**Kick-off: driverless pallet stacker**

We sell warehouse trucks through dealers. Their customers, mid-sized packing plants, want pallets taken from the line ends to the store without a driver. We need an automated pallet forklift for them, 100 a year. Dealers' fitters will install and service it with hand tools.

**Load and lift**
- Euro pallets (EN 13698-1), taken from the 800 mm end: two openings 227.5 wide and 100 high, either side of a 145 mm block.
- 1,200 kg, centred 600 mm from the fork heel and 600 mm above the forks.
- Lifts 1,500 mm, starting low enough to enter a pallet on the floor, at 100 mm/s laden. Stops within 5 mm of the called height at the heel.
- Stations are floor places and conveyor ends. The conveyors are open underneath up to 100 mm above the floor.
- With the full load at full height and 100 mm off centre, it must stand on a 2° side slope.

**Duty**
- 1.5 m/s laden; dry indoor floors with 2% slopes and 3 mm dips.
- 15 pallets an hour, each with 100 m laden and 100 m empty, for 4 hours between charges.
- 250,000 full-load lifts.
- Existing 24 V, 100 A docks press two shoes on the left side, seen from the end opposite the forks. The shoes are 88 mm apart, their middle 358 mm above the floor.
- A battery change takes 15 minutes, without a hoist.

**Size**
- Length 2,400 mm; height 2,750 mm.
- Width 1,050 mm up to 2 m above the floor, 1,300 mm above that.
- Turns within a radius of 1,800 mm.
- 1,200 kg at most, with battery and without load.

**People and route**
- People walk the same aisles. ISO 3691-4 applies. It must also notice things that overhang its path, and have emergency stops within reach at both ends of the body.
- No wires or lines in the floor. Stacked goods hide the walls up to 2.2 m.

---

**What 1,200 kg does to a short truck**

The load weighs 11.8 kN and sits 600 mm beyond the heel. A counterbalanced truck is the first candidate. Forks of 1,150 mm leave 1,250 mm for the body, so the front axle stands at best 150 mm ahead of the heel. The load then pulls with 1,200 kg × 750 mm. A truck at the 1,200 kg limit would need its own centre of gravity 750 mm from that axle, and an evenly filled body puts it near 475 mm. It tips.

So two support legs run under the forks. Their wheels pivot 1,510 mm behind the datum and the rated load is centred at 1,535 mm, so all of it stands on the legs. The stations allow this, being open underneath.

**Leg and fork share one pallet opening**

Each opening is 100 mm high and must take a leg and a fork together. The leg is 126 mm wide and 80 mm high. The fork is an inverted channel over it: two 19 mm bars under a 6.35 mm top, 180 mm wide. At its lowest the fork top is at 90 mm, 10 mm under the pallet's boards, and its underside clears the leg by 3.65 mm. The bars pass the leg's sides with 5 mm.

An 80 mm roller is about the largest that fits. Each leg carries about 8 kN, or 13.5 kN on the side slope, and one cast nylon roller takes 8.3 kN, so two share a rocking bogie.

At the leg's root the moment is 8 kN × 650 mm = 5.2 kN·m. The two side bars alone would see 5.2 kN·m / 19.7 cm³ = 264 MPa. Plates between them close the leg into a box, which brings this to about 100 MPa, or 170 MPa at 13.5 kN.

At the fork heel each fork carries 5.9 kN × 560 mm = 3.3 kN·m. Counting only the bars, that is 3.3 kN·m / 18.3 cm³ = 180 MPa in S355. With the load 100 mm off centre one fork takes 9 kN, which makes 275 MPa, still under the yield of 345 MPa. A heel radius of 40 mm and weld ends ground smooth protect its fatigue life.

**Lifting 13 kN and stopping within 5 mm**

Load and carriage weigh about 13.2 kN. A 50 mm hydraulic ram at 150 bar, driving chains at 2:1, would lift that. But it needs pump, tank and a metering valve, and it sinks as it leaks. A 40 × 10 ball screw behind a 5:1 gearbox moves 2 mm per motor turn, and a spring brake holds it.

- Screw torque: 13.2 kN × 10 mm / (2π × 0.9) = 23 N·m, or 4.9 N·m at the motor with gear losses. The 2.2 kW motor gives 7 N·m and its brake 16 N·m.
- Speed: 3,000 / 5 × 10 mm = 6 m/min, or 100 mm/s.

The screw hangs from two taper roller bearings at the top, so the load never makes it a strut. The carriage only rests on the nut through two polyurethane cushions. If something blocks the forks on the way down, the carriage lifts off by up to 69 mm and a sensor stops the screw. The height encoder's wire is fixed to the carriage, so squash in the cushions does not falsify the reading.

**A mast that takes the overhang**

The load hangs 755 mm behind the mast's rollers, which are 470 mm apart: 11.8 kN × 755 / (2 × 470) = 9.5 kN each, about 9.9 with the carriage. The rollers are rated 12 kN. A load 100 mm off centre could put up to 9.5 × 290 / 190 = 14.5 kN on those of one side. How far the carriage evens this out must be worked out before release; above 12 kN, stronger rollers are needed.

Each rail is welded from three cold-drawn flat bars to a 70.8 mm track. A rolled mast section would spare this welding but is a special profile, while flat bars are ordinary stock. They must be clamped on gauge blocks, pressed straight and gauged. Shims behind the rollers then suit the finished mast.

The mast stands on the legs and is bolted to the bulkhead at two heights 863 mm apart. The upper bolts pull with about 11 kN, which a rib leads into both side frames.

**One steered wheel, and its grip**

Two wheels driven at different speeds would turn the truck about their own axle and drag the leg rollers sideways. Those would have to swivel, and there is no room for that in an 80 mm leg. One steered drive wheel, turning ±100°, lets the truck pivot about a point between the bogies.

- Traction: 7 N·m × 24 × 0.92 = 155 N·m, or 1.35 kN at the 230 mm wheel. Rolling at 2% and a 2% slope ask 0.86 kN of 2,200 kg.
- Steering on the spot: 0.8 × 4.8 kN × 19 mm = 73 N·m. The 400 W servo gives 170 N·m through 160:1.

The wheel hangs from a crossed roller ring under a ground plate, so its load presses the ring against the plate. Sprung casters steady the front corners with about 1 kN each. Stiffer springs would steady them more and take grip from the drive wheel, which keeps an estimated 4.8 kN of load.

**Seeing people, finding the way**

A safety scanner looks out of a nose in the skirt, its axis 10 mm ahead of the skirt so that it sees along the face. Three more look aft. A tilted scanner under the head watches for overhanging things, and pressure-sensitive edges guard the sides. The navigation laser looks out at about 2,430 mm, over the stacked goods. A tall load at full lift hides part of its view aft.

**Power and cables**

One pallet cycle takes about 0.10 MJ for driving, 0.04 for lifting and 0.04 for the electronics: 0.18 MJ in 240 s, or 0.75 kW. Four hours need 3 kWh, half of the 24 V, 250 Ah battery. Copper strips on the left side meet the dock's shoes.

The traction leads twist on the steering axis, guided by an arm. A hanging loop serves the carriage. Most of the mast's fixed leads run in the 19 mm gap in front of the rails.

**Building a hundred a year**

That number suits laser-cut plate with welding, so the chassis, mast and carriage are mostly flat S355 pieces without bends. Most covers are 3 mm ABS, vacuum formed with draft and then routed. Shafts and housings are turned, gears hobbed. Motors, gearboxes, screw, bearings, wheels and nearly all electronics are bought. Both induction motors are the same type, which helps the dealers' stock.

**Assembly and service**

The chassis is welded first and gets its wheels and low sensors. The mast is built aside, with the carriage run in from below before the foot closes it, then bolted on. The drive comes next on its own plate, then electrics, covers and head. For a battery change, the right panel and one stop come off, the battery plug is pulled, and the battery rolls out sideways onto a trolley.

**Check against the brief**

- Pallet and stations: met; forks enter at 90 mm, legs are 80 mm high.
- 1,200 kg at 600 mm: met by calculation. The heel radius holds a pallet about 15 mm off the heel, so an evenly loaded one is centred near 615 mm, with up to 3% more moment; the mast rollers still stay near 10 kN if it is centred sideways.
- Lift: met, 90 to 1,590 mm at 100 mm/s, slowing to 15 mm/s near both ends. The 5 mm accuracy is to be tested.
- Side slope: met by calculation, except that the mast rollers' load with the pallet off centre is still to be worked out. The truck tips at an estimated 3.3° with the load 100 mm off centre, to be tested. At 2° the lower leg carries 8 kN + 11.8 kN × 100 / 380 for the offset + 11.8 kN × 2,190 × tan 2° / 380 for the slope = 13.5 kN, or 6.7 kN a roller. Polyurethane rollers of this size take 5.4 kN and would be overloaded by a quarter, so the four are cast nylon and take 8.3 kN. They are louder and wear the floor more.
- Speed and slope: met on a new tyre, 3,000 / 24 × π × 0.23 m = 90 m/min, or 1.5 m/s. Worn by 6 mm, it needs 3,150 rpm, which the motor's supplier has yet to allow. In a 3 mm dip on a worn tyre the drive wheel's load falls to an estimated 4.2 kN; its grip is to be tested.
- 15 pallets an hour: not shown. 133 s of driving and 30 s of lifting leave 77 s of each 240 s for turns and slow station moves, which must be added up.
- Four hours: to be tested.
- 250,000 lifts: to be tested. The heel welds should last an estimated 370,000; the ball screw makes 250,000 × 300 = 75 million turns, which its supplier must confirm.
- Charging dock: met, strips at 314 and 402 mm.
- Battery change: to be timed.
- Hand tools: not enough for the drive, which weighs about 100 kg and comes out upward; a lifting device must be chosen.
- Length 2,175 mm, height 2,457 mm, width 926 mm below 2 m and 1,137 mm above: met.
- Turning radius 1,602 mm: met.
- Mass: about 1,000 kg by estimate; to be weighed.
- Emergency stops: met, one on the console and two at the rear corners of the lid.
- ISO 3691-4 and overhanging obstacles: to be tested.
- Navigation: the laser stands above 2.2 m; route-holding is to be tested.

Two more points stay open. With the forks below 250 mm a pallet blinds the rear scanners, so the truck may only creep at 0.1 m/s in marked stations. The buyer is still to be asked whether these can be marked and kept clear of people. With the forks fully down, a roller that rocks up by more than 3.65 mm touches the fork. A 3 mm dip under the bogie's other roller lifts it by 1.5 mm; how much of the gap the forks' sag takes is to be measured. If it is over 2.15 mm, their lowest height must be raised.

design.py (build123d, millimetres) builds the pieces and their assembly, and ends with product, the parts list, where each made piece names the folder of its shop programs. Its other words: bodies: what moves as one, the first standing still; joins: how the copies of a body hold; joints: a tree, each at 0 in the pose drawn; stops: copies that meet at the end of a range; couples: gears, screws, belts and cables; rolls: how it runs on the floor; springs: their two ends; cables: drawn only; order: each copy with the way it comes from, and how far; show: about six seconds of the product at work; along: threaded on before the wire is fixed; carries: the load of its use; yearly: how many are made in a year; spec: the ratings, loads, sizes and flows of such a product; drives: what moves each axis; tools: tool points with their payload; unit: two parts of one bought reducer or screw. Part 1 of 5:

FILE: design.py
"""Driverless pallet stacker: one steered drive wheel, two support legs, ball screw lift. The screen end faces -y."""

import math
from contextlib import contextmanager
from functools import cache

from build123d import *


def both(points):
    """Points of the right half, followed by their mirror images."""
    return [*points, *[(-p[0], *p[1:]) for p in points[::-1]]]


def circle_of(diameter, count, first=0, at=(0, 0)):
    turns = [math.radians(first + 360 * k / count) for k in range(count)]
    return [(at[0] + diameter / 2 * math.cos(a), at[1] + diameter / 2 * math.sin(a)) for a in turns]


def corners_of(wide, high, at=(0, 0)):
    return [(at[0] + i * wide / 2, at[1] + j * high / 2) for i in (-1, 1) for j in (-1, 1)]


# Stock sheet and plate
T1, T2, T3, T5, T6, T8, T10, T13, T19 = 1.21, 2.28, 3.04, 4.76, 6.35, 7.94, 9.53, 12.7, 19.05
WALL = 3  # formed covers
EDGE_BREAK = 0.3  # cut edges that a hand meets are broken before coating: large plates are ground, small ones tumbled
TIGHT, SLIP = 0.03, 0.03  # holes are reamed so much under size for pins that are pressed in, and over size for pins that slide in
CLINCH = {5: (6.4, 8.7, 2), 6: (8.7, 11, 4)}  # self-clinching nuts: hole, body, height
WASHER_T, HEAVY_WASHER_T = {6: 1.6, 8: 2, 16: 3}, 3

# Body
HALF, FRONT, BACK = 395, -25, 710
SILL, DECK = 30, 280
INNER, BULKHEAD, UNDER = HALF - T10, BACK - T10, DECK - T13
SEAL_T, SEAL_W, SEAL_SHOWN, SEAL_SQUEEZE = 4, 34, 17, 0.8
PANEL_X = HALF - WALL
SEAM_X = PANEL_X - SEAL_T + SEAL_SQUEEZE
GAP, RIM_GAP, HOOD_GAP = 2, 0.5, 1.5  # between covers; under the rim of the pod; under that of the hood, which hangs from its top
SPLIT = 432  # where the front cover ends and the lid begins

# Inside of the front cover and the lid: a cage of rows. Each has y and z on the centre line, the angle
# below level at which the sides fall back, and how far they do at each of SKIN_X.
SKIN_X = (0, 80, 160, 200, 235, 280, 335, 372, 392, 400)
CROWN = (0, 0, 0, -9, -10, 2, 11, 17, 22, 30)
SKIN = [
    (-22, 200, 0, (0, 0, 0, 0, 0, 0, 0, 3, 24, 50)),
    (-22, 330, 0, (0, 0, 0, 0, 0, 0, 0, 3, 24, 50)),
    (-22, 470, 0, (0, 0, 0, 0, 0, 0, 2, 8, 30, 56)),
    (-19, 600, 0, (0, 4, 16, 18, 19, 20, 22, 27, 46, 70)),
    (-3, 740, 0, (0, 0, 6, 20, 24, 26, 28, 33, 50, 73)),
    (17, 890, 0, (0, 0, 0, 4, 22, 27, 31, 37, 53, 75)),
    (39, 1050, 0, (0, 0, 0, 0, 10, 34, 46, 57, 74, 94)),
    (54, 1158, 6, (0, 0, 0, -6, -4, 30, 57, 75, 96, 115)),
    (104, 1215, 15, (0, 0, 0, -8, -6, 24, 51, 69, 88, 106)),
    (210, 1337, 22, (0, 0, 0, -10, -6, 24, 49, 66, 84, 100)),
    (249, 1376, 13, (0, 0, 0, -12, -8, 32, 64, 85, 98, 106)),
    (345, 1380, 30, (0, 0, 0, -18, -22, 6, 24, 36, 45, 54)),
    (415, 1383, 75, CROWN),
    (485, 1386, 90, CROWN),
    (560, 1371, 90, CROWN),
    (660, 1351, 90, CROWN),
    (780, 1327, 90, CROWN),
]
COVER_ROWS, LID_ROWS = (0, 14), (11, 17)

# Console: u across, v up the slope, w out of it
SLOPE = 41  # from upright
CONSOLE = Pos(0, 44, 1160) * Rot(90 - SLOPE, 0, 0)
CONSOLE_WAY = tuple(Plane(CONSOLE).z_dir)
CONSOLE_RIM = [(152, -118, 50), (170, 0, 400), (184, 290, 400), (185, 362, 28)]
CONSOLE_DEEP, CONSOLE_LONG, CONSOLE_KNEE, CONSOLE_CREST = 115, 297, 34, 46
CONSOLE_FLANGE = (-205, 205, -130, 374)
CONSOLE_SCREWS = [(u, v) for u in (-195, 195) for v in (-60, 180)]
SCREEN_V, SCREEN_W, SCREEN_H, SCREEN_SUNK = 138, 252, 196, 14
SCREEN_SCREWS = corners_of(100, 100, (0, SCREEN_V))  # VESA 100
BUTTON_FACE = Rot(CONSOLE_KNEE, 0, 0) * Pos(0, -80, 0)
BUTTON_U, PANEL_HOLE = (-98, -32, 26, 96), 22.5  # IEC 60947-5-1, 22 mm
STOP_DISC, CONTROL_THREAD = 60, 13  # the controls take panels of 1 to 5
SHOULDER_U, SHOULDER_V, SHOULDER_W, SHOULDER_H = 324, 140, 88, 164
SHOULDER_DEEP, SHOULDER_LEAN = 59, 24  # the floor of the recess
SHOULDER_SCREWS = [(0, -45), (0, 45)]
DRAFT = math.tan(math.radians(3))

# Side panels and charging pod
PANEL_SCREWS = [(290, 1134), (672, 1262), (70, 330)]
PANEL_STEPS = [(0, 5, (246, 696, 446, 1204), (260, 682, 460, 1190)), (5, 22, (316, 674, 468, 1178), (378, 646, 498, 1010))]  # heights, foot, crown
MARKER, MARKER_HOLE = (135, 458), 16.5
POD, POD_H = (108, 696, 282, 440), 35
POD_SCREWS = [(250, 356), (640, 356)]
DOOR_SCREWS = [(250, 356), (688, 356)]  # of the right panel, clear of the battery's way
POD_PORT = (500, 356)
STRIP_Y, STRIP_Z, STRIP_L, STRIP_W = 505, (314, 402), 320, 34.925
STRIP_SCREWS = [(STRIP_Y + dy, z) for z in STRIP_Z for dy in (-110, 110)]
CONTACT_T, CONTACT_SLEEVE = 8, 14
STRIP_RAMP, STRIP_SINK, SUNK_HEAD = 30, 0.3, 17.92  # the dock's shoes ride up the ends and over the ISO 10642 M8 heads
STRIP_RUN, STRIP_HOLES = T8 / math.tan(math.radians(STRIP_RAMP)), [(y - STRIP_Y, 0, T8) for y, z in STRIP_SCREWS[:2]]

# Skirt and bumpers
SKIRT_R, SKIRT_END, SKIRT_SCREWS = 33, 46, [(24, 130), (24, 252)]
NOSE_HALF, NOSE_Y, NOSE_LAMP_Z, CHIN_Y, CHIN_TOP = 82, -90, 54, -62, 82
SCANNER_AXIS, SCANNER_Z, SCAN_SLOT = 56, 96, (108, 140)
SCANNER_Y = FRONT - 10 + SCANNER_AXIS  # its axis stands ahead of the skirt, so it sees along the face to both corners
SCANNER_SCREWS, SCANNER_PORT = corners_of(72, 56, (0, 198)), (0, 215)
RAIL_W, RAIL_Z, RAIL_Y, TUBE_WALL = 38.1, 54, (14, 700), 3.175
RAIL_SCREWS, RAIL_PORT = [(y, RAIL_Z) for y in (70, 330, 620)], (400, RAIL_Z)
SPARE_THREAD = (206, 219)  # closed by a button head
DOCK, DOCK_SCREWS = (520, 230), [(480, 230), (560, 230)]

# Chassis
CROSS_Y, FRAME_X = 450, 347
BAY = FRAME_X - T8
BATTERY, BATTERY_Y, BATTERY_PLAY = (624, 212, 627), 568, 3  # it slides out to the right
BATTERY_END, BATTERY_FRONT, BATTERY_REAR = BATTERY[0] / 2 + BATTERY_PLAY, BATTERY_Y - BATTERY[1] / 2 - BATTERY_PLAY, BATTERY_Y + BATTERY[1] / 2 + BATTERY_PLAY
BATTERY_STOP_SCREWS, FENCE_H = both([(BATTERY_END + T19 / 2, BATTERY_Y + dy) for dy in (-70, 70)]), 50
BED_D, BED_SPINDLE, BED_X, BED_Z = 30, 10, range(-275, 276, 110), DECK + 18  # the rollers under it
BATTERY_Z = BED_Z + BED_D / 2
SUPPLY = {"Battery plug": ((80, 110, 45), [(130, 1030)]), "Main fuse": ((50, 100, 40), [(60, 1140)]), "Isolator": ((70, 100, 60), [(295, 1140)])}  # on the bulkhead: box, x and z
KNOB_D = 45  # of the isolator, outside the bulkhead
CROSS_BAR_W, CROSS_BAR_Z, CROSS_BAR_SCREWS = 50, (728, 1252), both([(321, 0)])
LOOM_PORT, BUS_PORT, LOOP_PORT = (232, 1012), (224, 1082), (295, 1055)
DATA_PORT = (-224, 1195)
CHARGE_CLAMPS = [(379, 600), (412, 600)]
TOP_SCREWS, VENTS = both([(80, 1308)]), both([(262, 1292)])
HOOK_X, HOOK_Y, HOOK_W, HOOK_L = 85, 40, 30, 17  # the front cover's tongues in the deck
RIB_Z, RIB_W = 1235, 90  # between the mast's upper bolts
TRAY_HALF, TRAY_SCREWS = BAY - WASHER_T[6], [(v, -140) for v in (110, 210)]
FAN, FAN_SCREWS = (-272, 1100), corners_of(105, 105)
DECK_PORTS, STRAPS = both([(290, 380), (140, 70)]), both([(350, 70)])
REAR_SCANNER_X, REAR_SCANNER_SCREWS = (0, -320, 320), both([(30, 62)])  # one between the legs, and one outside each for the strip under the backrest
REAR_SCANNER_PORTS = [(x, REAR_SCANNER_SCREWS[0][1]) for x in REAR_SCANNER_X]
REAR_SCANNER_HOLES = [(at + x, z) for at in REAR_SCANNER_X for x, z in REAR_SCANNER_SCREWS]

# Legs and bogies
LEG_X, LEG_W, LEG_LOW, LEG_TOP, LEG_ROOT, LEG_END = 190, 126, 18, 80, 860, 1650
LEG_IN = LEG_W / 2 - T19
LEG_SEAM, SEAM_BEVEL = 1263, 8
LEG_FLANGE = (730, 1390)  # plates between the bars make the leg a box
BOGIE_Y, BOGIE_ARM, BOGIE_R, BOGIE_PIN = 1510, 55, 28, 25
ROLLER_D, ROLLER_W, AXLE, BEARING_W = 80, 70, 20, 14  # two 6204 in each roller
BOGIE_IN = ROLLER_W / 2 + 2
KEEPER_D, KEEPER_L, KEEPER_X = 6, 50, LEG_IN + T19 / 2  # the spring pin through the bogie pin
BOGIE_SWING = math.degrees(math.asin((LEG_TOP - T6 - ROLLER_D / 2 - BOGIE_R) / BOGIE_ARM))

# Sprung casters. Each carrier hangs on its guide screws' heads, against 1020 N of preload, and lifts off them as the drive tyre sinks.
# So the casters steady the corners with that much, and the drive wheel keeps the rest for its grip
CASTER_X, CASTER_Y, CASTER_H, CASTER_D, CASTER_TRAIL = 275, 130, 155, 125, 38
CASTER_SCREWS, GUIDES = corners_of(80, 60), [(0, -75), (0, 75)]
GUIDE_D, GUIDE_L, GUIDE_THREAD, BUSH_BORE, BUSH_D, BUSH_L, BUSH_FLANGE = 16, 120, 18, 16.3, 25, 90, 5
CASTER_PLATE, CASTER_SHIMS = 5, 5  # they level the casters with the drive wheel; one comes out for each 1.2 that its tyre wears
CARRIER_TOP = CASTER_H + CASTER_SHIMS * T1 + T19
CASTER_GUIDE_L, CASTER_BUFFER = 100, 5
BUSH_PROUD = CARRIER_TOP + CASTER_GUIDE_L - DECK
SPRING_WIRE, SPRING_D, SPRING_COILS, SPRING_FREE = 6, 44, 7, 97  # 34 N/mm; the guide screw's thread is long enough to draw it up
SPRING_L = UNDER - BUSH_FLANGE - CARRIER_TOP

# Steered drive, about its own axis
STEER_Y, STEER_RANGE, WHEEL_D, WHEEL_W = 255, 100, 230, 75
WHEEL_SCREWS = circle_of(80, 5, 90)
# The drive plate's underside is ground flat for the ring. Spherical washers take up the welded pads' tilt, and shims of 0 to 2 their heights, so its screws don't warp it
PADS, PAD_H, PAD_THREAD, PAD_RECESS = corners_of(400, 300), 55, 24, 4
PAD_SHIM, PAD_WASHER_D, PAD_WASHER_H, PAD_BALL_R, WASHER_CENTRE = 1, 24, 8, 17, 11.1
PLATE_Z, PLATE_T = DECK + PAD_H - PAD_RECESS + PAD_SHIM + PAD_WASHER_H, 18.6
PLATE_TOP = PLATE_Z + PLATE_T
RING_H, RING_SCREWS = 35, circle_of(270, 12, 15)
MOTOR_SCREWS, MOTOR_PILOT, MOTOR_L = circle_of(184, 4, 45), 110, 200
HUB_SCREWS, HUB_H, HUB_SINK = circle_of(184, 4, 15) + circle_of(184, 4, 75), 25, 11
MODULE, GEAR_TEETH, PINION_TEETH, BACKLASH, GEAR_W, PINION_W, PINION_L = 3, 84, 21, 0.15, 25, 27, 41
GEAR_Z, PINION_X, LAYSHAFT_X = PLATE_Z + HUB_H, MODULE * (GEAR_TEETH + PINION_TEETH) / 2, 90
POSTS, POST_H, SERVO_SCREWS = [(-8, -62), (-8, 62), (58, -40), (58, 40)], 49.5, circle_of(65, 4, 45)
POST_D, POST_FOOT, POST_TIP, POST_THREAD, SERVO_PILOT = 19.05, 14, 10, 20, 42  # a post's foot is pressed in; its tip locates the plate above
BRIDGE_PLAY, PILLAR_PLAY = 0.12, 0.05  # of the tips in their holes; four enter a bridge at once
RING_D, RING_DOWEL, RING_DOWEL_L = 295, 8, 28
RING_DOWELS = circle_of(RING_D + RING_DOWEL + 0.06, 3, 60)  # they centre the ring by its rim
STOP_R, STOP_D, STOP_L = 158, 12, 45
STOP_ANGLE = STEER_RANGE + 2 * math.degrees(math.asin(STOP_D / 2 / STOP_R))
STOP_PINS = [circle_of(2 * STOP_R, 1, s * STOP_ANGLE)[0] for s in (-1, 1)]
STEER_SENSORS = [circle_of(2 * STOP_R, 1, s * 93)[0] for s in (-1, 1)]
SENSOR_THREAD, SENSOR_L, STEER_SENSOR_Z = 36, 42, PLATE_Z - 8

# Mast
MAST_HALF, TIE_HALF, SHELF_HALF = 230, 212, 202
# Each rail is three cold-drawn flat bars (h11): an upright and two tracks. They are clamped on ground gauge blocks and welded full length, in back steps of 100, front and rear in turn so that the pulls balance.
# The fillets are 5 outside and 3 inside, where the treads' round edges clear them. Each rail's sideways bow is pressed out before it goes into the mast's jig
TRACK, TRACK_W, TRACK_T, WEB_W, WEB = 70.8, 31.75, 15.875, 88.9, 7.938  # the track of mast profile Standard 1, gauged to 0.5 each way on the finished mast
CHANNEL_W = TRACK + 2 * TRACK_T
TREAD_D, TREAD_W, TREAD_EDGE, GUIDE_ROLLER_H, SIDE_ROLLER_OUT = 70.1, 23, 4, 30.5, 2.5  # the combined roller that is sold for this track
# The mast is welded in a jig and straightened until its webs are parallel within 1. Shims of 0 to 4 then suit the rollers to its span, with SIDE_PLAY at the narrowest place
ROLLER_SHIM, SIDE_PLAY = 2, 0.5
FOOT_Z, MAST_TOP = 130, 2244
MAST_LOW, MAST_Y = FOOT_Z + T19, BACK + T19
SCREW_Y, DUCT_Y = MAST_Y + CHANNEL_W / 2, (BACK + MAST_Y) / 2
LOWER_TIE, MIDDLE_TIE, SHELF_TOP = (MAST_LOW, 425), (1172, 1398), 1988
TOP_TIE = (1905, SHELF_TOP - T19)
LOWER_BOLTS, MIDDLE_BOLTS, MAST_DOWELS = corners_of(300, 50, (0, 372)), corners_of(300, 70, (0, RIB_Z)), both([(90, 372)])
FLANGE_X, FLANGE_THREAD = 205, 12  # the holes in the front track stop short of its running face
END_SCREWS = [(FLANGE_X, SCREW_Y + s * (TRACK + TRACK_T) / 2) for s in (-1, 1)]
GUARD_T, GUARD_POSTS, GUARD_SCREWS = 4, both([(FLANGE_X, 1410), (FLANGE_X, 1820)]), both([(186, 1940)]) + [(87, 1940)]
MAST_COVER_Z, COVER_POST, COVER_HOLES = (1365, MAST_TOP - 1), (-198, 2180), both([(202, 1640), (190, 1885)])
JUNCTION, JUNCTION_BOX = (198, 2112), (90, 250, 52)
THRUST_SCREWS, FOOT_SCREWS = circle_of(120, 4, 45), circle_of(80, 4, 45)
THRUST_Z, THRUST_SPAN, TAPER_D, TAPER_T, CONE_W = 1923, 54, 72, 20.75, 19  # two steep-angle 31306
THRUST_LOW, LIP_SEAL_W = THRUST_Z - 11, 7
THRUST_FLANGE, FOOT_H, REDUCER_H, REDUCER_PILOT = 12, 22, 85, 75
SEAT_HALF, SEAT_FACED, SEAT_RING, THRUST_D, THRUST_HOLE = 72, 1.5, 4, 138, 91.5  # the shelf's milled seat and the ground ring on it
SEAT_Z = SHELF_TOP - SEAT_FACED
HOUSING_Z = SEAT_Z + SEAT_RING
REDUCER_Z = HOUSING_Z + THRUST_FLANGE
LOCK_NUT_D, LOCK_NUT_H, LOCK_SCREW_L, LOCK_SCREWS = 48, 18, 8, circle_of(39, 4, 45)
SPACER_L, SPACER_STOCK = THRUST_SPAN - 2 * CONE_W, 0.9
LEAD, LIFT_RATIO = 10, 5
OIL_PLUG = [(0, 36)]
BUFFERS, TOP_BUFFERS, BUFFER_H = both([(168, SCREW_Y)]), both([(98, SCREW_Y)]), 20  # on the foot and under the motor shelf
DRAW_WIRE, DRAW_WIRE_BOX, DRAW_WIRE_PORT = (-120, SCREW_Y), (50, 84, 55), (-105, 180)

# Carriage, from the top of the forks
FORK_LOW, FORK_Z, FORK_HIGH = 90, 390, 1590
FORK_STOP = FORK_HIGH + 10  # where an overrun meets the top buffers
FORK_W, FORK_H, FORK_HEEL, FORK_L = 180, 60, 935, 1150  # for the openings of a Euro pallet, EN 13698-1
FORK_IN, FORK_TIP = 68, FORK_HEEL + FORK_L
HEEL_R, FORK_SHOULDER = 40, (FORK_HEEL + 50, FORK_HEEL + 100)  # the top widens over the bars beyond the heel's radius, and its welds' ends are ground smooth into it
TIP_W, TIP_L, TIP_SENSOR_Y, TIP_SENSOR_Z = 100, 150, FORK_TIP - 345, -31  # the tips taper, to find a pallet that stands aside
BACKREST_Y, BACKREST_HALF, BACKREST_H = 865, 370, 640
CHEEK_X, CHEEK_TOP, NUT_Z, GUIDE_ROLLERS = 161, 630, 202, (125, 595)
STUB_COLLAR, STUB_SEAT = MAST_HALF - WEB - SIDE_PLAY - GUIDE_ROLLER_H - ROLLER_SHIM - CHEEK_X - T19, 21
# The carriage only rests on the nut's yoke, through two cushions that let it shift and tilt. Blocked on the way down, it lifts off and a sensor stops the screw
CUSHIONS, CUSHION_D, CUSHION_H = both([(68, 0)]), 63, 32
YOKE_TOP, LIFT_OFF = NUT_Z - CUSHION_H, GUIDE_L - CUSHION_H - T19
YOKE_Z, NUT_FLANGE, SAFETY_NUT_H = YOKE_TOP - T19, 14, 25
SAFETY_NUT_SCREWS = circle_of(51, 2, 90)
SLACK_SENSOR, SLACK_SENSOR_Y = (CUSHIONS[0][0], YOKE_TOP - 6), BACKREST_Y - 9
NUT_SCREWS = [circle_of(78, 1, a)[0] for a in (15, 45, 135, 165, 195, 225, 315, 345)]  # DIN 69051
NUT_FLANGE_D, NUT_PORT_Z, NIPPLE_DIP = 93, YOKE_Z - NUT_FLANGE / 2, 20  # its M8 x 1 grease port; the elbow nipple looks aft and so far down, clear of the yoke
ELBOW_Z, GREASE_WINDOW = 8, 50
GREASE_WAY = (-NUT_FLANGE_D / 2 - ELBOW_Z, NUT_PORT_Z - (BACKREST_Y + T19 / 2 - SCREW_Y) * math.tan(math.radians(NIPPLE_DIP)))
TIP_SCREWS = [(TIP_SENSOR_Y + dy, TIP_SENSOR_Z) for dy in (10, 35)]
PALLET_SENSOR, PALLET_SENSOR_BOX = (170, 30), (50, 46, 30)  # on a fork's heel, level with the pallet's deck
LOOP_X, LOOP_D, LOOP_LOW, CLAMP_H, CLAMP_ARM = LOOP_PORT[0], 8, 335, 15, 13  # the hanging cable, which stays above the scanner under it
FIXED_CLAMP, RIDING_CLAMP, BACKREST_CLAMP = (LOOP_X - CLAMP_ARM, 1005), (LOOP_X - CLAMP_ARM, 278), (PALLET_SENSOR[0] - CLAMP_ARM, 280)
CONDUIT_D, CONDUIT_WALL, CONDUIT_Y = 6.35, 1.2, (900, TIP_SENSOR_Y - 50)  # for the tip sensors' leads
CONDUIT_X, CONDUIT_Z = LEG_X + FORK_IN - CONDUIT_D / 2, -T6 - CONDUIT_D / 2
PALLET_Y, LOAD_Y, CARTON = 950, 1590, (400, 300, 148)

# Head
HEAD_HALF, HEAD_FRONT, HEAD_BACK, PILLAR_H = 250, 455, 880, 122
HEAD_FLOOR = MAST_TOP + T10
HEAD_TOP = HEAD_FLOOR + PILLAR_H + T5 + WALL
HEAD_PORT, HEAD_DATA_PORT, DISTRIBUTOR, DISTRIBUTOR_BOX = (185, 610), (DATA_PORT[0], DUCT_Y), (0, 625), (200, 84, 24)
HOOD_PORT = 25
DISTRIBUTOR_PORTS = [(x, y) for x in range(-72, 73, 36) for y in (-15, 15)]  # M12
PILLARS, HOOD_SCREWS = [(-140, 835), (140, 835), (0, 560)], [(-100, 825), (100, 825), (0, 600)]
NAV_Y, NAV_DOWEL, NAV_DOWEL_L = 742, 4, 16
DIAMOND_SHANK, DIAMOND_LEAD, DIAMOND_W, DIAMOND_ANGLE = 6, 0.5, 3.2, 60  # the diamond pin: its round middle with a lead-in, and the section of its ends
NAV_SCREWS, NAV_PORT = [(-20, NAV_Y + 8), (20, NAV_Y + 8)], (0, NAV_Y - 12)
NAV_DOWELS, NAV_SEAT, NAV_SEAT_SCREWS = both([(20, NAV_PORT[1])]), (96, 70), corners_of(76, 48, (0, NAV_Y))
BAR, BAR_HALF, BAR_Y = 44.45, 505, 340
HOUSING = (63.5, 90, 76.2)
BAR_SENSOR_SCREWS = [(HOUSING[0] / 2, z) for z in (-18, 18)]
BAR_SENSOR_PORT, BAR_PORTS = (HOUSING[0] / 2, 0), both([(360, 0)])  # each end sensor's lead loops over into the bar's top
BAR_Z = HEAD_FLOOR + BAR / 2
BOOM_HALF, BOOM_TOP, BOOM_PORT = 55, 2352, (262, 2328)
BOOM_ROOF = [(HEAD_FRONT + 3, BOOM_TOP), (193, BOOM_TOP), (160, 2248)]
BOOM_SCREWS = [(235, 2304), (365, 2316), (430, 2316)]
CURTAIN = Pos(0, 134, 2174) * Rot(-13, 0, 0)  # the middle of the curtain scanner's cap
CURTAIN_BACK, CURTAIN_SCREWS = 56, both([(30, 175)])

# Electrical plate: each unit's width, height and depth, and where its copies sit in x and z
ELECTRIC_Y, ELECTRIC_SCREWS = BATTERY_FRONT - T13 - T8, [(x, z) for x, _ in CROSS_BAR_SCREWS for z in CROSS_BAR_Z]
ARM_Z, ARM_SCREWS = 936, both([(18, 962)])  # guides the traction motor's leads on the steering axis
ELECTRIC_PORTS = [(-270, 1084), (245, 1000), (285, 1090)]
UNITS = {
    "Inverter": ((150, 190, 70), [(-55, 835), (240, 835)]),
    "Steering drive": ((110, 150, 45), [(85, 835)]),
    "Contactor": ((60, 110, 60), [(-168, 835), (-234, 835), (-300, 835)]),  # main, charging plus, charging minus
    "Branch fuses": ((170, 100, 35), [(-245, 1000)]),
    "Key relay": ((50, 90, 35), [(-8, 1040)]),
    "Converter": ((110, 130, 40), [(-95, 1015)]),
    "Computer": ((200, 140, 65), [(-205, 1185)]),
    "Safety controller": ((220, 130, 90), [(20, 1185)]),
    "Radio": ((80, 100, 35), [(180, 1185)]),
    "Sounder": ((60, 80, 40), [(275, 1185)]),
}
BOARD, BOARD_AT, BOARD_SCREWS, BOARD_LIFT = (190, 90, 1.6), (118, 1035), corners_of(180, 80) + [(0, -40), (0, 40)], 10
BOARD_PLUGS = {"stop A": (-72, -36), "stop B": (-40, -36), "supply": (-18, -36), "commands": (68, -36), "traction brake": (-77, 36), "lift brake": (-61, 36), "main contactor": (-45, 36),
               "charge contactor": (-28, 36), "red lamp": (-12, 36), "left lamp": (14, 36), "right lamp": (31, 36), "amber lamps": (48, 36), "fan": (70, 36)}


# ---------------------------------------------------------------- drawing aids

LOW = (Align.CENTER, Align.CENTER, Align.MIN)
CUT = Mode.SUBTRACT


def outline(points):
    """A flat face through corners (x, y) or (x, y, radius)."""
    corners, arcs = [Vector(*p[:2]) for p in points], []
    for k, (corner, point) in enumerate(zip(corners, points)):
        a, b = (corners[k - 1] - corner).normalized(), (corners[(k + 1) % len(corners)] - corner).normalized()
        radius, half = (*point, 0)[2], math.radians(a.get_angle(b)) / 2
        leg = radius / math.tan(half)
        arcs.append((corner + a * leg, corner + (a + b).normalized() * (radius / math.sin(half) - radius), corner + b * leg) if radius else (corner,))
    edges = []
    for arc, after in zip(arcs, arcs[1:] + arcs[:1]):
        if len(arc) > 1:
            edges.append(Edge.make_three_point_arc(*arc))
        if (after[0] - arc[-1]).length > 1e-5:
            edges.append(Edge.make_line(arc[-1], after[0]))
    face = Face(Wire(edges))
    return face if face.normal_at().Z > 0 else -face


def oblong(x0, x1, y0, y1, radius=0):
    return outline([(x0, y0, radius), (x1, y0, radius), (x1, y1, radius), (x0, y1, radius)])


def beside(points, distance):
    """An open polyline, moved to its left."""
    spots = [Vector(*p[:2]) for p in points]
    lefts = [Vector(a.Y - b.Y, b.X - a.X).normalized() for a, b in zip(spots, spots[1:])]
    moved = [p + (m + n) * (distance / (1 + m.dot(n))) for p, m, n in zip(spots, lefts[:1] + lefts, lefts + lefts[-1:])]
    return [(p.X, p.Y) for p in moved]


def bent(points, thickness, radius):
    """Section of a bent sheet that lies to the left of a polyline, with one inside radius unless a corner names its own."""
    lefts = [(b[0] - a[0]) * (c[1] - b[1]) > (b[1] - a[1]) * (c[0] - b[0]) for a, b, c in zip(points, points[1:], points[2:])]
    radii = [(*p, radius)[2] for p in points[1:]]
    near = [0, *[r + thickness * left for r, left in zip(radii, lefts)], 0]
    far = [0, *[r + thickness * (not left) for r, left in zip(radii, lefts)], 0]
    return outline([(*p[:2], r) for p, r in zip(points, near)] + [(*p, r) for p, r in zip(beside(points, thickness), far)][::-1])


def holes(diameter, points):
    """Round holes in the open sketch. A hole of a thread's own size is tapped."""
    with Locations(*points):
        Circle(diameter / 2, mode=CUT)


def window(x0, x1, y0, y1, radius):
    add(oblong(min(x0, x1), max(x0, x1), y0, y1, radius), mode=CUT)


def block(x0, x1, y0, y1, z0, z1, radius=0, mode=Mode.ADD):
    extrude(Pos(0, 0, z0) * oblong(x0, x1, y0, y1, radius), z1 - z0, mode=mode)


def rod(diameter, z0, z1, points=((0, 0),), mode=Mode.ADD, on=Plane.XY):
    """Round bars, or holes, square to a plane."""
    with Locations(*[Location(on) * Pos(x, y, z0) for x, y in points]):
        Cylinder(diameter / 2, z1 - z0, align=LOW, mode=mode)


def pierce(diameter, places, depth=8):
    """Holes through a cover's wall, each along its place's z."""
    with Locations(*places):
        Cylinder(diameter / 2, 2 * depth, mode=CUT)


def turned(points, on=Plane.XY, mode=Mode.ADD):
    """Revolves a closed profile of (diameter, z), or (diameter, z, chamfer), about a plane's z axis."""
    spots, section = [Vector(p[0] / 2, p[1]) for p in points], []
    for k, (spot, point) in enumerate(zip(spots, points)):
        section += [spot + (other - spot).normalized() * point[2] for other in (spots[k - 1], spots[(k + 1) % len(spots)])] if len(point) > 2 else [spot]
    revolve(Location(on) * Location(Plane.XZ) * outline([(p.X, p.Y) for p in section]), Axis(on.origin, on.z_dir), mode=mode)


def facing(point, way):
    """A place whose z points along way."""
    return Location(Plane(origin=point, z_dir=way))


def across(y):
    """For a piece drawn in x and z: it grows from y toward the front."""
    return Pos(0, y, 0) * Location(Plane.XZ)


def along(x):
    """For a piece drawn in y and z: it grows from x toward +x."""
    return Pos(x, 0, 0) * Location(Plane.YZ)


# ---------------------------------------------------------------- covers


def blend(a, b, c, t):
    return a * ((1 - t) ** 2 / 2) + b * (0.5 + t - t * t) + c * (t * t / 2)


def smooth(cage):
    """Points on the curve that rounds off a cage's corners."""
    spans = list(zip(cage, cage[1:], cage[2:]))
    return [blend(*span, k / 3) for span in spans for k in range(3)] + [blend(*spans[-1], 1)]


def cage_row(y, z, lean, setbacks):
    return [Vector(x, y + s * math.cos(math.radians(lean)), z - s * math.sin(math.radians(lean))) for x, s in zip(SKIN_X, setbacks)]


@cache
def skin(first, last, out=0):
    """The inner face of a cover, lofted through some of the rows, or the face that lies so far outside it."""
    halves = [cage_row(*row) for row in SKIN[first:last]]
    rows = [smooth([Vector(-p.X, p.Y, p.Z) for p in half[:0:-1]] + half) for half in halves]
    columns = [smooth(column) for column in zip(*rows)]
    way = lambda line, k: line[min(k + 1, len(line) - 1)] - line[max(k - 1, 0)]
    sections = [[p + way(row, i).cross(way(columns[i], j)).normalized() * out for i, p in enumerate(row)] for j, row in enumerate(zip(*columns))]
    return Shell.make_loft([Wire([Edge.make_spline(s, parameters=list(range(len(s))))]) for s in sections]).face()


def skin_wall(rows):
    inner, outer = skin(*rows), skin(*rows, WALL)
    rims = [Face.make_surface_from_curves(a, b) for a, b in zip(inner.edges(), outer.edges())]
    return Solid(Shell([inner, outer, *rims]))


def on_top(row, column, x, y):
    """The place on the outside of a cover above x, y, where it is flat between a row and column of the cage and the next."""
    (a, b), c = cage_row(*SKIN[row])[column:column + 2], cage_row(*SKIN[row + 1])[column]
    normal = (b - a).cross(c - a).normalized()
    z = a.Z - (normal.X * (abs(x) - a.X) + normal.Y * (y - a.Y)) / normal.Z
    normal = Vector(math.copysign(normal.X, x), normal.Y, normal.Z)
    return Location(Plane(Vector(x, y, z) + normal * WALL, x_dir=Vector(0, 1, 0).cross(normal), z_dir=normal))


SEAM = [(p.Y, p.Z) for p in (blend(*cage_row(*row)[-3:], 1 / 3) for row in SKIN)]
COVER_SCREWS = [on_top(11, 0, x, 408) for x in (-100, 100)]
LID_SCREWS = [on_top(14, 0, x, y) for x in (-100, 100) for y in (560, 660)]
LID_STOPS = [on_top(14, 5, x, 625) for x in (-330, 330)]
LID_WINDOWS = [tuple(stop.position)[:2] for stop in LID_STOPS]


def make_front_cover():
    with BuildPart() as cover:
        add(skin_wall(COVER_ROWS))
        block(-SEAM_X, SEAM_X, FRONT - 10, SPLIT, DECK + GAP, 1500, mode=Mode.INTERSECT)
        openings = [console_outline(-GAP), shoulder_outline(-1), shoulder_outline(1)]
        extrude([CONSOLE * Pos(0, 0, -130) * opening for opening in openings], 160, mode=CUT)
        pierce(6.6, COVER_SCREWS)
    return cover.part


def make_lid():
    with BuildPart() as lid:
        add(skin_wall(LID_ROWS))
        block(-SEAM_X, SEAM_X, SPLIT + GAP, BULKHEAD - 1, DECK, 1500, mode=Mode.INTERSECT)
        pierce(6.6, LID_SCREWS)
        rod(STOP_DISC + 2 * GAP, DECK, 1500, LID_WINDOWS, CUT)  # it rests on the stops' brackets, and lifts off over the buttons
    return lid.part


def shoulder_outline(side, more=0):
    u, w, h = side * SHOULDER_U, SHOULDER_W / 2 + more, SHOULDER_H / 2 + more
    return oblong(u - w, u + w, SHOULDER_V - h, SHOULDER_V + h, 16 + more)


def shoulder_floor(side):
    """Where the lamp lies in its recess, seen from the console."""
    return Pos(side * SHOULDER_U, SHOULDER_V, -SHOULDER_DEEP) * Rot(0, side * SHOULDER_LEAN, 0) * Pos(side * 16, 0, 0)


def make_shoulder_insert(side):
    floor = CONSOLE * shoulder_floor(side)
    with BuildPart() as insert:
        extrude(CONSOLE * Pos(0, 0, -130) * shoulder_outline(side, 8), 160)
        split(bisect_by=Plane(floor).offset(-WALL))
        pocket = Solid.extrude(CONSOLE * Pos(0, 0, -130) * shoulder_outline(side), Plane(CONSOLE).z_dir * 170)
        add(pocket.split(Plane(floor)), mode=CUT)
        add(min(insert.part.solid().split(skin(*COVER_ROWS), Keep.ALL), key=lambda half: half.center().Z), mode=Mode.REPLACE)
        pierce(4.5, [floor * Pos(u, v) for u, v in SHOULDER_SCREWS])
        pierce(10, [floor])
    return insert.part


def console_outline(less):
    """The console's rim, drawn in by so much."""
    rim = [(0, CONSOLE_RIM[0][1]), *CONSOLE_RIM, (0, CONSOLE_RIM[-1][1])]
    return outline(both([(*p, old[2] - less) for p, old in zip(beside(rim, less)[1:-1], CONSOLE_RIM)]))


def screen_outline(more):
    return oblong(-SCREEN_W / 2 - more, SCREEN_W / 2 + more, SCREEN_V - SCREEN_H / 2 - more, SCREEN_V + SCREEN_H / 2 + more, 6 + more)


def console_body(wall):
    """The console as a solid, or with wall the room inside it."""
    knee, crest = (math.tan(math.radians(a)) for a in (CONSOLE_KNEE, CONSOLE_CREST))
    deep = CONSOLE_DEEP + 20
    roof = beside([(CONSOLE_LONG + deep / crest, -deep), (CONSOLE_LONG, 0), (0, 0), (-deep / knee, -deep)], wall)
    shift = wall * math.tan(math.radians(22.5))
    with BuildPart() as body:
        loft([Pos(0, 0, -CONSOLE_DEEP) * console_outline(wall), Pos(0, 0, 5) * console_outline(wall + (CONSOLE_DEEP + 5) * DRAFT)], ruled=True)
        extrude(Plane.YZ * outline([roof[0], (*roof[1], 25 - wall), (*roof[2], 40 - wall), roof[3]]), 250, both=True, mode=Mode.INTERSECT)
        top = [edge for face in body.faces() if face.normal_at().Z > 0.5 for edge in face.edges()]
        fillet([edge for edge in top if top.count(edge) == 1], 8 - wall)
        loft([Pos(0, 0, -SCREEN_SUNK - wall) * screen_outline(8 + shift), Pos(0, 0, 1 - wall) * screen_outline(9 + SCREEN_SUNK + shift)], ruled=True, mode=CUT)
        fillet(body.faces().filter_by(Plane.XY).sort_by(Axis.Z)[-1].inner_wires()[0].edges(), 8 - wall)
    return body.part


def make_console():
    with BuildPart() as console:
        add(console_body(0))
        block(*CONSOLE_FLANGE, -CONSOLE_DEEP, WALL - CONSOLE_DEEP)  # flange under the cover
        add(console_body(WALL), mode=CUT)
        extrude(screen_outline(0), -30, mode=CUT)
        pierce(PANEL_HOLE, [BUTTON_FACE * Pos(u, 0) for u in BUTTON_U])
        pierce(5.5, [Pos(u, v, -CONSOLE_DEEP) for u, v in CONSOLE_SCREWS])
    return console.part


def seam_line(inset, rows):
    """Rounded corners of a line that follows the front cover's edge, so far behind it."""
    spots = [Vector(*p) for p in beside([SEAM[k] for k in rows], -inset)]
    corners = [(b.X, b.Y, 0.48 * min((a - b).length, (c - b).length) * math.tan(math.radians((a - b).get_angle(c - b)) / 2)) for a, b, c in zip(spots, spots[1:], spots[2:])]
    return [(spots[0].X, spots[0].Y), *corners, (spots[-1].X, spots[-1].Y)]


SEAM_ROWS = (0, 2, 5, 7, 10, 13, 16)


def panel_outline():
    edge = seam_line(SEAL_SHOWN - 5, SEAM_ROWS)
    return outline([*edge[:-2], (SEAM[13][0], SEAM[13][1] + 3, 200), (SEAM[16][0], SEAM[16][1] + 3), (SEAM[16][0], edge[0][1])])


def panel_relief(wall):
    """A side panel's two raised steps, drawn in y and z; with wall, their inside."""
    top = WALL - wall
    with BuildPart() as relief:
        extrude(Pos(0, 0, -5) * oblong(-30, 740, 255, 1405, 20), 5 + top, taper=30)
        for low, high, foot, crown in PANEL_STEPS:
            ridges = []
            for k, plane in ((0, Plane.XZ), (2, Plane.YZ)):
                a, b, c, d = beside([(foot[k + 1], low + WALL), (crown[k + 1], high + WALL), (crown[k], high + WALL), (foot[k], low + WALL)], wall)
                on_down = lambda p, q: (p[0] + (p[0] - q[0]) / (high - low) / 2, p[1] - 0.5)
                ridges.append(Solid.extrude(plane.offset(-1500) * outline([on_down(a, b), (*b, 24 - wall), (*c, 24 - wall), on_down(d, c)]), plane.z_dir * 3000))
            add(ridges[0] & ridges[1])
    return relief.part


def make_side_panel(side):
    with BuildPart() as panel:
        add(panel_relief(0))
        add(panel_relief(WALL), mode=CUT)
        extrude(panel_outline(), 40, mode=Mode.INTERSECT)
        block(-50, BULKHEAD - 1, DECK + GAP, 1500, 0, 40, mode=Mode.INTERSECT)
        rod(6.6, 0, 10, PANEL_SCREWS, CUT)
        rod(MARKER_HOLE, 0, 10, [MARKER], CUT)
        if side > 0:
            rod(6.6, 0, 10, DOOR_SCREWS, CUT)
        else:
            rod(13, 0, 10, POD_SCREWS, CUT)
            rod(50, 0, 10, [POD_PORT], CUT)
            mirror(about=Plane.XY, mode=Mode.REPLACE)
    return panel.part


def make_seam_seal():
    with BuildPart() as seal:
        with BuildSketch():
            add(outline(seam_line(-5, SEAM_ROWS) + seam_line(SEAL_W - 5, SEAM_ROWS)[::-1]))
            add(oblong(-50, SPLIT, DECK + GAP, 1500), mode=Mode.INTERSECT)
        extrude(amount=SEAL_T)
    return seal.part


def pod_body(wall, below=0):
    y0, y1, z0, z1 = POD
    less = wall - below * 2 * DRAFT
    with BuildPart() as body:
        extrude(Pos(0, 0, -below) * oblong(y0 + less, y1 - less, z0 + less, z1 - less, 18 - less), POD_H - wall + below, taper=6)
        fillet(body.edges().group_by(Axis.Z)[-1], 7 - wall)
    return body.part


def make_charge_pod():
    with BuildPart() as pod:
        add(pod_body(0, -RIM_GAP))
        add(pod_body(WALL, 1), mode=CUT)
        rod(6.6, 0, POD_H, POD_SCREWS, CUT)
        rod(CONTACT_SLEEVE + 0.5, 0, POD_H, STRIP_SCREWS, CUT)
        mirror(about=Plane.XY, mode=Mode.REPLACE)
    return pod.part


def head_outline(less):
    return outline(both([(HEAD_HALF - less, HEAD_FRONT + less, 230 - less), (HEAD_HALF - less, HEAD_BACK - less, 60 - less)]))


def hood_body(wall, below=0):
    with BuildPart() as body:
        extrude(Pos(0, 0, -below) * head_outline(wall - below * DRAFT), HEAD_TOP - HEAD_FLOOR - wall + below, taper=3)
        fillet(body.edges().group_by(Axis.Z)[-1], 14 - wall)
    return body.part


HOOD_LAMPS = [facing((s * (HEAD_HALF - z * DRAFT), 745, z), (s, 0, DRAFT)) for s in (-1, 1) for z in (30, 88)] + [Pos(x, 625, HEAD_TOP - HEAD_FLOOR) for x in (-190, 190)]


def seat_outline(more):
    x, y = NAV_SEAT[0] / 2 + more, NAV_SEAT[1] / 2 + more
    return oblong(-x, x, NAV_Y - y, NAV_Y + y, 10 + more)


def make_head_hood():
    with BuildPart() as hood:
        add(hood_body(0, -HOOD_GAP))
        add(hood_body(WALL, 1), mode=CUT)
        pierce(MARKER_HOLE, HOOD_LAMPS)
        pierce(HOOD_PORT, [facing((0, HEAD_FRONT + 1, BAR / 2), (0, -1, DRAFT))])  # cable way
        rod(6.6, 100, 140, HOOD_SCREWS, CUT)
        rod(PANEL_HOLE, 100, 140, PILLARS, CUT)
        extrude(seat_outline(GAP), 140, mode=CUT)  # it lifts off over the laser
    return hood.part


def make_contact_plate():
    with BuildPart() as plate:
        with BuildSketch():
            add(oblong(190, 682, 290, 430, 5))
            holes(6.6, POD_SCREWS)
            holes(CONTACT_SLEEVE + 0.5, STRIP_SCREWS)
        extrude(amount=CONTACT_T)
    return plate.part


def make_contact_strip():
    with BuildPart() as strip:
        extrude(Plane.XZ * outline(both([(STRIP_L / 2, 0), (STRIP_L / 2 - STRIP_RUN, T8)])), STRIP_W / 2, both=True)
        with Locations(*STRIP_HOLES):
            CounterSinkHole(4.5, SUNK_HEAD / 2 + STRIP_SINK, counter_sink_angle=90)
    return strip.part


def make_contact_sleeve():  # takes the screw's clamping force and the charging current through the plastics
    return make_sleeve(CONTACT_SLEEVE, 8.5, CONTACT_T + WALL)


HOOK_TIP = (HOOK_Y - HOOK_L * CONSOLE_WAY[1], DECK - HOOK_L * CONSOLE_WAY[2])


def make_cover_bracket():  # its tongues slide into the deck as the cover goes on, so the two top screws free the cover
    section = [(FRONT + WALL, DECK + 90), (FRONT + WALL, DECK), (HOOK_Y, DECK), HOOK_TIP]
    near, far = HOOK_X - HOOK_W / 2, HOOK_X + HOOK_W / 2
    with BuildPart() as bracket:
        extrude(Plane.YZ * bent(section, T3, T3), 140, both=True)
        for x0, x1 in ((-150, -far), (-near, near), (far, 150)):
            block(x0, x1, HOOK_Y - 12, HOOK_Y + 30, UNDER - 5, DECK + 10, mode=CUT)
    return bracket.part


def stop_flange(stop):
    """The frame on the bulkhead whose x axis lies in the lid's underside, behind a stop button."""
    lid = Plane(stop).offset(-WALL)
    edge = Vector(0, 1, 0).cross(lid.z_dir).normalized()
    fall = lid.z_dir.cross(edge)
    return Location(Plane(lid.origin + fall * ((BULKHEAD - lid.origin.Y) / fall.Y), x_dir=edge, z_dir=(0, -1, 0)))


STOP_BRACKET_SCREWS = both([(11, -32)])


def make_stop_bracket():  # a lid stop is clamped in it alone; it takes the blow into the bulkhead
    seat = stop_flange(LID_STOPS[1]).inverse() * LID_STOPS[1] * Pos(0, 0, -WALL)
    tip = seat.position + seat.position.normalized() * (STOP_DISC / 2 + 14)
    with BuildPart() as bracket:
        extrude(Plane.YZ * bent([(-44, 0), (0, 0), (tip.Y, tip.Z)], T5, T5), 21, both=True)
        pierce(PANEL_HOLE, [seat])
        rod(6.6, 0, T5, STOP_BRACKET_SCREWS, CUT)
    return bracket.part


def make_top_bracket():
    (y0, z0), (y1, z1), (y2, z2) = (SKIN[k][:2] for k in (12, 13, 14))
    back, front = z1 + (BULKHEAD - y1) * (z2 - z1) / (y2 - y1), z0 - 25 * (z1 - z0) / (y1 - y0)
    with BuildPart() as bracket:
        extrude(Plane.YZ * bent([(BULKHEAD, 1295), (BULKHEAD, back), (y1, z1, 330), (y0 - 25, front)], T3, T3), 120, both=True)
        pierce(CLINCH[6][0], COVER_SCREWS + LID_SCREWS)
        rod(6.6, 0, T3, TOP_SCREWS, CUT, Plane(across(BULKHEAD)))
    return bracket.part


def make_skirt():
    with BuildPart() as skirt:
        extrude(Pos(0, 0, SILL) * bent([(-INNER, SKIRT_END), (-INNER, FRONT), (INNER, FRONT), (INNER, SKIRT_END)], T3, SKIRT_R), DECK - SILL)
        extrude(across(0) * oblong(-60, 60, 44, 258, 6), 40, mode=CUT)
        rod(CLINCH[6][0], -HALF, HALF, SKIRT_SCREWS, CUT, Plane.YZ)
    return skirt.part


def nose_section(z, face=NOSE_Y):
    return Pos(0, 0, z) * bent([(-NOSE_HALF, FRONT), (-NOSE_HALF, face), (NOSE_HALF, face), (NOSE_HALF, FRONT)], T3, T3)


def make_upper_nose():
    with BuildPart() as nose:
        extrude(nose_section(SCAN_SLOT[1]), DECK - T3 - SCAN_SLOT[1])
        extrude(across(NOSE_Y + 5) * oblong(-30, 30, SCAN_SLOT[0], 204, 4), 10, mode=CUT)  # the scanner's display
    return nose.part


def make_nose_lip():
    with BuildPart() as lip:
        extrude(nose_section(CHIN_TOP + T3), SCAN_SLOT[0] - CHIN_TOP - T3)
    return lip.part


def make_lower_nose():
    with BuildPart() as nose:
        extrude(nose_section(SILL, CHIN_Y), CHIN_TOP - SILL)
        rod(MARKER_HOLE, -5, 1, [(0, NOSE_LAMP_Z)], CUT, Plane(across(CHIN_Y)))
    return nose.part


def make_nose_cap():
    with BuildPart() as cap:
        extrude(outline(both([(NOSE_HALF, NOSE_Y, 2 * T3), (NOSE_HALF, FRONT)])), T3)
    return cap.part

def make_bumper_rail():
    with BuildPart() as rail:
        with BuildSketch(Plane(across(RAIL_Y[1]))):
            Rectangle(RAIL_W, RAIL_W)
            Rectangle(RAIL_W - 2 * TUBE_WALL, RAIL_W - 2 * TUBE_WALL, mode=CUT)
        extrude(amount=RAIL_Y[1] - RAIL_Y[0])
        for d, x in ((12.5, -RAIL_W), (6.6, 0)):  # the sleeves pass the inner wall
            rod(d, x, x + RAIL_W, [(y, 0) for y, z in RAIL_SCREWS], CUT, Plane.YZ)
        rod(11, -RAIL_W, RAIL_W, [(RAIL_PORT[0], 0)], CUT, Plane.YZ)
    return rail.part


def make_rail_sleeve():  # keeps the screws from crushing the tube
    return make_sleeve(12, 6.6, RAIL_W - TUBE_WALL)


# ---------------------------------------------------------------- chassis


def make_bulkhead():
    with BuildPart() as plate:
        with BuildSketch():
            inner, outer = LEG_X - LEG_W / 2, LEG_X + LEG_W / 2
            add(outline(both([(inner - 0.2, SILL), (inner - 0.2, FOOT_Z), (outer + 0.2, FOOT_Z), (outer + 0.2, SILL), (HALF, SILL), (HALF, 1328, 20), (230, 1358, 200), (160, 1347, 100)])))
            holes(18.5, LOWER_BOLTS + MIDDLE_BOLTS)
            with Locations(*MAST_DOWELS):  # the dowels set the mast sideways, the legs set its height
                SlotOverall(17, 12.4, rotation=90, mode=CUT)
            bracket_screws = [(stop_flange(stop) * Pos(*at)).position for stop in LID_STOPS for at in STOP_BRACKET_SCREWS]
            holes(6, TOP_SCREWS + [(p.X, p.Z) for p in bracket_screws])
            holes(5, [FIXED_CLAMP, *[ear for size, (at,) in SUPPLY.values() for ear in ears(size, at)]])
            holes(KNOB_D + 3, SUPPLY["Isolator"][1])
            holes(5.5, REAR_SCANNER_HOLES)
            holes(4, [(FAN[0] + x, FAN[1] + z) for x, z in FAN_SCREWS])
            holes(24, [*REAR_SCANNER_PORTS, DRAW_WIRE_PORT, DATA_PORT])
            with Locations(FAN), GridLocations(0, 20, 1, 5):
                SlotOverall(84, 10, mode=CUT)
            with Locations(*VENTS), GridLocations(0, 20, 1, 4):  # charging gas leaves under the lid
                SlotOverall(66, 10, mode=CUT)
            holes(56, [LOOM_PORT])
            holes(40, [BUS_PORT, LOOP_PORT])
        extrude(amount=T10)
    return plate.part


def make_deck():
    with BuildPart() as plate:
        with BuildSketch():
            add(outline(both([(INNER - 4, FRONT + 4, SKIRT_R), (INNER - 4, SKIRT_END + 2), (INNER, SKIRT_END + 2), (INNER, BULKHEAD)])))
            holes(350, [(0, STEER_Y)])
            holes(BUSH_D, both([(CASTER_X, CASTER_Y + y) for x, y in GUIDES]))
            holes(40, DECK_PORTS)
            holes(8, BATTERY_STOP_SCREWS)
            for x in (-HOOK_X, HOOK_X):
                window(x - HOOK_W / 2 - 1, x + HOOK_W / 2 + 1, HOOK_Y - 1.5, HOOK_TIP[0] + 2.5, 0.5)
        extrude(amount=T13)
    return plate.part


def make_side_plate():
    with BuildPart() as plate:
        with BuildSketch():
            add(oblong(11, BULKHEAD, SILL, DECK))
            holes(6.6, SKIRT_SCREWS + RAIL_SCREWS)
            holes(5.5, DOCK_SCREWS)
            holes(11, [RAIL_PORT, DOCK])
            holes(10, [SPARE_THREAD])
        extrude(amount=T10)
    return plate.part


def make_cross_plate():
    with BuildPart() as plate:
        with BuildSketch():
            add(oblong(-INNER, INNER, SILL, UNDER))
            holes(90, [(0, 150), (-320, 200), (320, 200)])
            holes(6, STRAPS)
        extrude(amount=T10)
    return plate.part


def make_scanner_plate():
    with BuildPart() as plate:
        with BuildSketch():
            add(outline(both([(55, 150, 8), (55, UNDER)])))
            holes(5.5, SCANNER_SCREWS)
            holes(24, [SCANNER_PORT])
        extrude(amount=T10)
    return plate.part


def make_side_frame(side):
    with BuildPart() as plate:
        with BuildSketch():
            add(outline([(35, DECK), (BULKHEAD, DECK), (BULKHEAD, 1282), (290, 1282, 30), (125, 1090, 60), (75, 850, 200)]))
            add(outline([(100, 400, 30), (340, 400, 30), (340, 1090, 30), (180, 1090, 30), (128, 850, 200)]), mode=CUT)
            if side > 0:
                window(BATTERY_FRONT, BATTERY_REAR, DECK - 20, BATTERY_Z + BATTERY[2] + 20, 12)
                window(500, 650, 990, 1200, 30)  # a hand reaches the battery plug here
                holes(6, PANEL_SCREWS + DOOR_SCREWS)
            else:
                window(480, 650, 420, 1200, 30)
                holes(50, [POD_PORT])
                holes(6, PANEL_SCREWS + POD_SCREWS)
                holes(5, CHARGE_CLAMPS)
            holes(6.6, [tuple((CONSOLE * Pos(0, v, w)).position)[1:] for v, w in TRAY_SCREWS])
        extrude(amount=T8)
    return plate.part


def make_cross_bar():  # two keep the battery upright, one keeps it down, and the two in front carry the electrical plate
    with BuildPart() as bar:
        with BuildSketch():
            Rectangle(2 * BAY, CROSS_BAR_W)
            holes(6, CROSS_BAR_SCREWS)
        extrude(amount=T13)
    return bar.part


def make_bulkhead_rib():  # leads the pull of the mast's upper bolts into both side frames
    with BuildPart() as rib:
        extrude(oblong(-BAY, BAY, BULKHEAD - RIB_W, BULKHEAD), T13)
    return rib.part


def make_leg_bar():
    with BuildPart() as bar:
        with BuildSketch():
            add(outline([(CROSS_Y + T10, LEG_LOW), (LEG_SEAM, LEG_LOW), (LEG_SEAM, LEG_TOP - T6), (LEG_ROOT - 12, LEG_TOP - T6, 30),
                         (LEG_ROOT - 25, FOOT_Z, 4), (BULKHEAD, FOOT_Z), (BULKHEAD, UNDER), (CROSS_Y + T10, UNDER)]))
            holes(110, [(570, 150)])
        extrude(amount=T19)
    return bar.part


def leg_cheek_blank():
    with BuildPart() as cheek:
        with BuildSketch():
            add(outline([(LEG_SEAM, LEG_LOW), (LEG_END, LEG_LOW, 10), (LEG_END, LEG_TOP - T6), (LEG_SEAM, LEG_TOP - T6)]))
            holes(BOGIE_PIN, [(BOGIE_Y, ROLLER_D / 2)])
            holes(14, [(BOGIE_Y + s * BOGIE_ARM, ROLLER_D / 2) for s in (-1, 1)])  # smaller than the axles, which stay captive
        extrude(amount=T19)
        rod(KEEPER_D, -LEG_TOP, 0, [(BOGIE_Y, T19 / 2)], CUT, Plane.XZ)
    return cheek.part


def make_leg_cheek():  # bevelled on both faces for its butt weld to the leg bar
    with BuildPart() as cheek:
        add(leg_cheek_blank())
        chamfer(cheek.edges().filter_by(Axis.Y).group_by(Axis.X)[0], SEAM_BEVEL)
    return cheek.part


def make_leg_flange():
    with BuildPart() as plate:
        extrude(oblong(-LEG_IN, LEG_IN, *LEG_FLANGE), T10)
    return plate.part


def make_leg_top():
    with BuildPart() as plate:
        with BuildSketch():
            add(outline(both([(LEG_IN - 0.2, LEG_ROOT - 80), (LEG_IN - 0.2, LEG_ROOT + 20), (LEG_W / 2 - 5, LEG_ROOT + 70), (LEG_W / 2 - 5, LEG_END, 8)])))
            window(-BOGIE_IN + 0.5, BOGIE_IN - 0.5, BOGIE_Y - 92, BOGIE_Y + 92, 1)
            for s in (-1, 1):  # a drift reaches the spring pin
                window(s * (KEEPER_X - 4), s * LEG_W, BOGIE_Y - 8, BOGIE_Y + 8, 3)
        extrude(amount=T6)
    return plate.part


def make_leg_nose():
    with BuildPart() as plate:
        extrude(oblong(-LEG_IN, LEG_IN, LEG_LOW + 10, LEG_TOP - T6), T10)
    return plate.part


def make_drive_pad():  # its recess holds shim and conical seat
    recess, floor = PAD_WASHER_D + 1, PAD_H - PAD_RECESS
    with BuildPart() as pad:
        turned([(10.2, 0), (36, 0, 1), (36, PAD_H, 1), (recess, PAD_H, 0.5), (recess, floor), (12, floor), (12, PAD_H - PAD_THREAD), (10.2, PAD_H - PAD_THREAD)])
    return pad.part


def make_battery_fence():  # guides the battery and holds its rollers' spindles
    with BuildPart() as plate:
        with BuildSketch():
            add(outline(both([(BATTERY_END, DECK), (BATTERY_END, DECK + FENCE_H, 12)])))
            with Locations(*[(x, BED_Z + FENCE_H / 2 + 0.2) for x in BED_X]):
                SlotCenterToCenter(FENCE_H, BED_SPINDLE + 0.4, rotation=90, mode=CUT)
        extrude(amount=T8)
    return plate.part


def make_battery_stop():
    with BuildPart() as bar:
        extrude(oblong(BATTERY_FRONT + 20, BATTERY_REAR - 20, 0, FENCE_H, 4), T19)
        rod(9, -FENCE_H, 0, [(y, T19 / 2) for x, y in BATTERY_STOP_SCREWS[:2]], CUT, Plane.XZ)
    return bar.part


# ---------------------------------------------------------------- bogies and casters


def make_bogie_plate():
    with BuildPart() as plate:
        with BuildSketch():
            SlotCenterToCenter(2 * BOGIE_ARM, 2 * BOGIE_R)
            holes(BOGIE_PIN, [(0, 0)])
            holes(AXLE, both([(BOGIE_ARM, 0)]))
        extrude(amount=T6)
    return plate.part


def make_roller_axle():  # pressed into one plate; the standing inner rings (g6) and the other plate slide on
    end, tight, sliding = BOGIE_IN + T6, AXLE + 0.04, AXLE - 0.02
    with BuildPart() as axle:
        turned([(0, -end), (tight, -end, 0.5), (tight, -BOGIE_IN), (sliding, 1 - BOGIE_IN), (sliding, end, 1), (0, end)])
    return axle.part


def make_sleeve(outside, bore, length, edge=0.5):
    with BuildPart() as sleeve:
        turned([(bore, 0), (outside, 0, edge), (outside, length, edge), (bore, length)])
    return sleeve.part


def make_bearing_spacer():
    return make_sleeve(27, AXLE + 0.5, ROLLER_W - 2 * BEARING_W)


def make_bogie_pin():  # both ends lie under the leg's faces, which the forks pass
    d, end = BOGIE_PIN - 0.06, LEG_W / 2 - 0.5
    with BuildPart() as pin:
        turned([(0, -end), (d, -end, 1), (d, end, 1), (0, end)])
        rod(KEEPER_D, -d, d, [(0, KEEPER_X)], CUT, Plane.XZ)
    return pin.part


def make_caster_shim():
    with BuildPart() as shim:
        with BuildSketch():
            RectangleRounded(100, 85, 8)
            holes(9, CASTER_SCREWS)
        extrude(amount=T1)
    return shim.part


def make_caster_carrier():
    with BuildPart() as plate:
        with BuildSketch():
            add(outline(both([(24, -100, 10), (53, -44, 10), (53, 44, 10), (24, 100, 10)])))
            holes(8, CASTER_SCREWS)
            holes(12, GUIDES)
        extrude(amount=T19)
    return plate.part


def make_guide_bush():
    with BuildPart() as bush:
        turned([(BUSH_BORE, -BUSH_L), (27, -BUSH_L, 1), (27, -T13 - BUSH_FLANGE), (SPRING_D + 2, -T13 - BUSH_FLANGE, 0.5), (SPRING_D + 2, -T13, 0.5),
                (BUSH_D + 0.06, -T13), (BUSH_D + 0.06, BUSH_PROUD, 0.8), (BUSH_BORE, BUSH_PROUD)])
    return bush.part


def make_caster_spring():
    with BuildPart() as spring:
        rod(SPRING_D, 0, SPRING_L)
        rod(SPRING_D - 2 * SPRING_WIRE, 0, SPRING_L, mode=CUT)
    return spring.part


# ---------------------------------------------------------------- steering


def make_drive_plate(thickness=PLATE_T):
    with BuildPart() as plate:
        with BuildSketch():
            RectangleRounded(470, 360, 30)
            holes(240, [(0, 0)])
            holes(13.5, PADS)
            holes(10, RING_SCREWS)
            holes(POST_FOOT, both([(PINION_X + x, y) for x, y in POSTS]))
            holes(RING_DOWEL - TIGHT, RING_DOWELS)
            holes(STOP_D - TIGHT, STOP_PINS)
            holes(12, STEER_SENSORS)
        extrude(amount=thickness)
    return plate.part


def make_steering_hub():
    with BuildPart() as hub:
        turned([(80, -5, 1), (159.96, -5, 1), (159.96, 0), (210, 0, 1), (210, HUB_H, 1), (MOTOR_PILOT - 0.04, HUB_H), (MOTOR_PILOT - 0.04, HUB_H + 8, 1), (80, HUB_H + 8, 1)])
        with Locations(*[(x, y, HUB_H) for x, y in HUB_SCREWS]):
            CounterBoreHole(5.5, 9, HUB_SINK, HUB_H)
        rod(10, 0, HUB_H, MOTOR_SCREWS, CUT)
    return hub.part
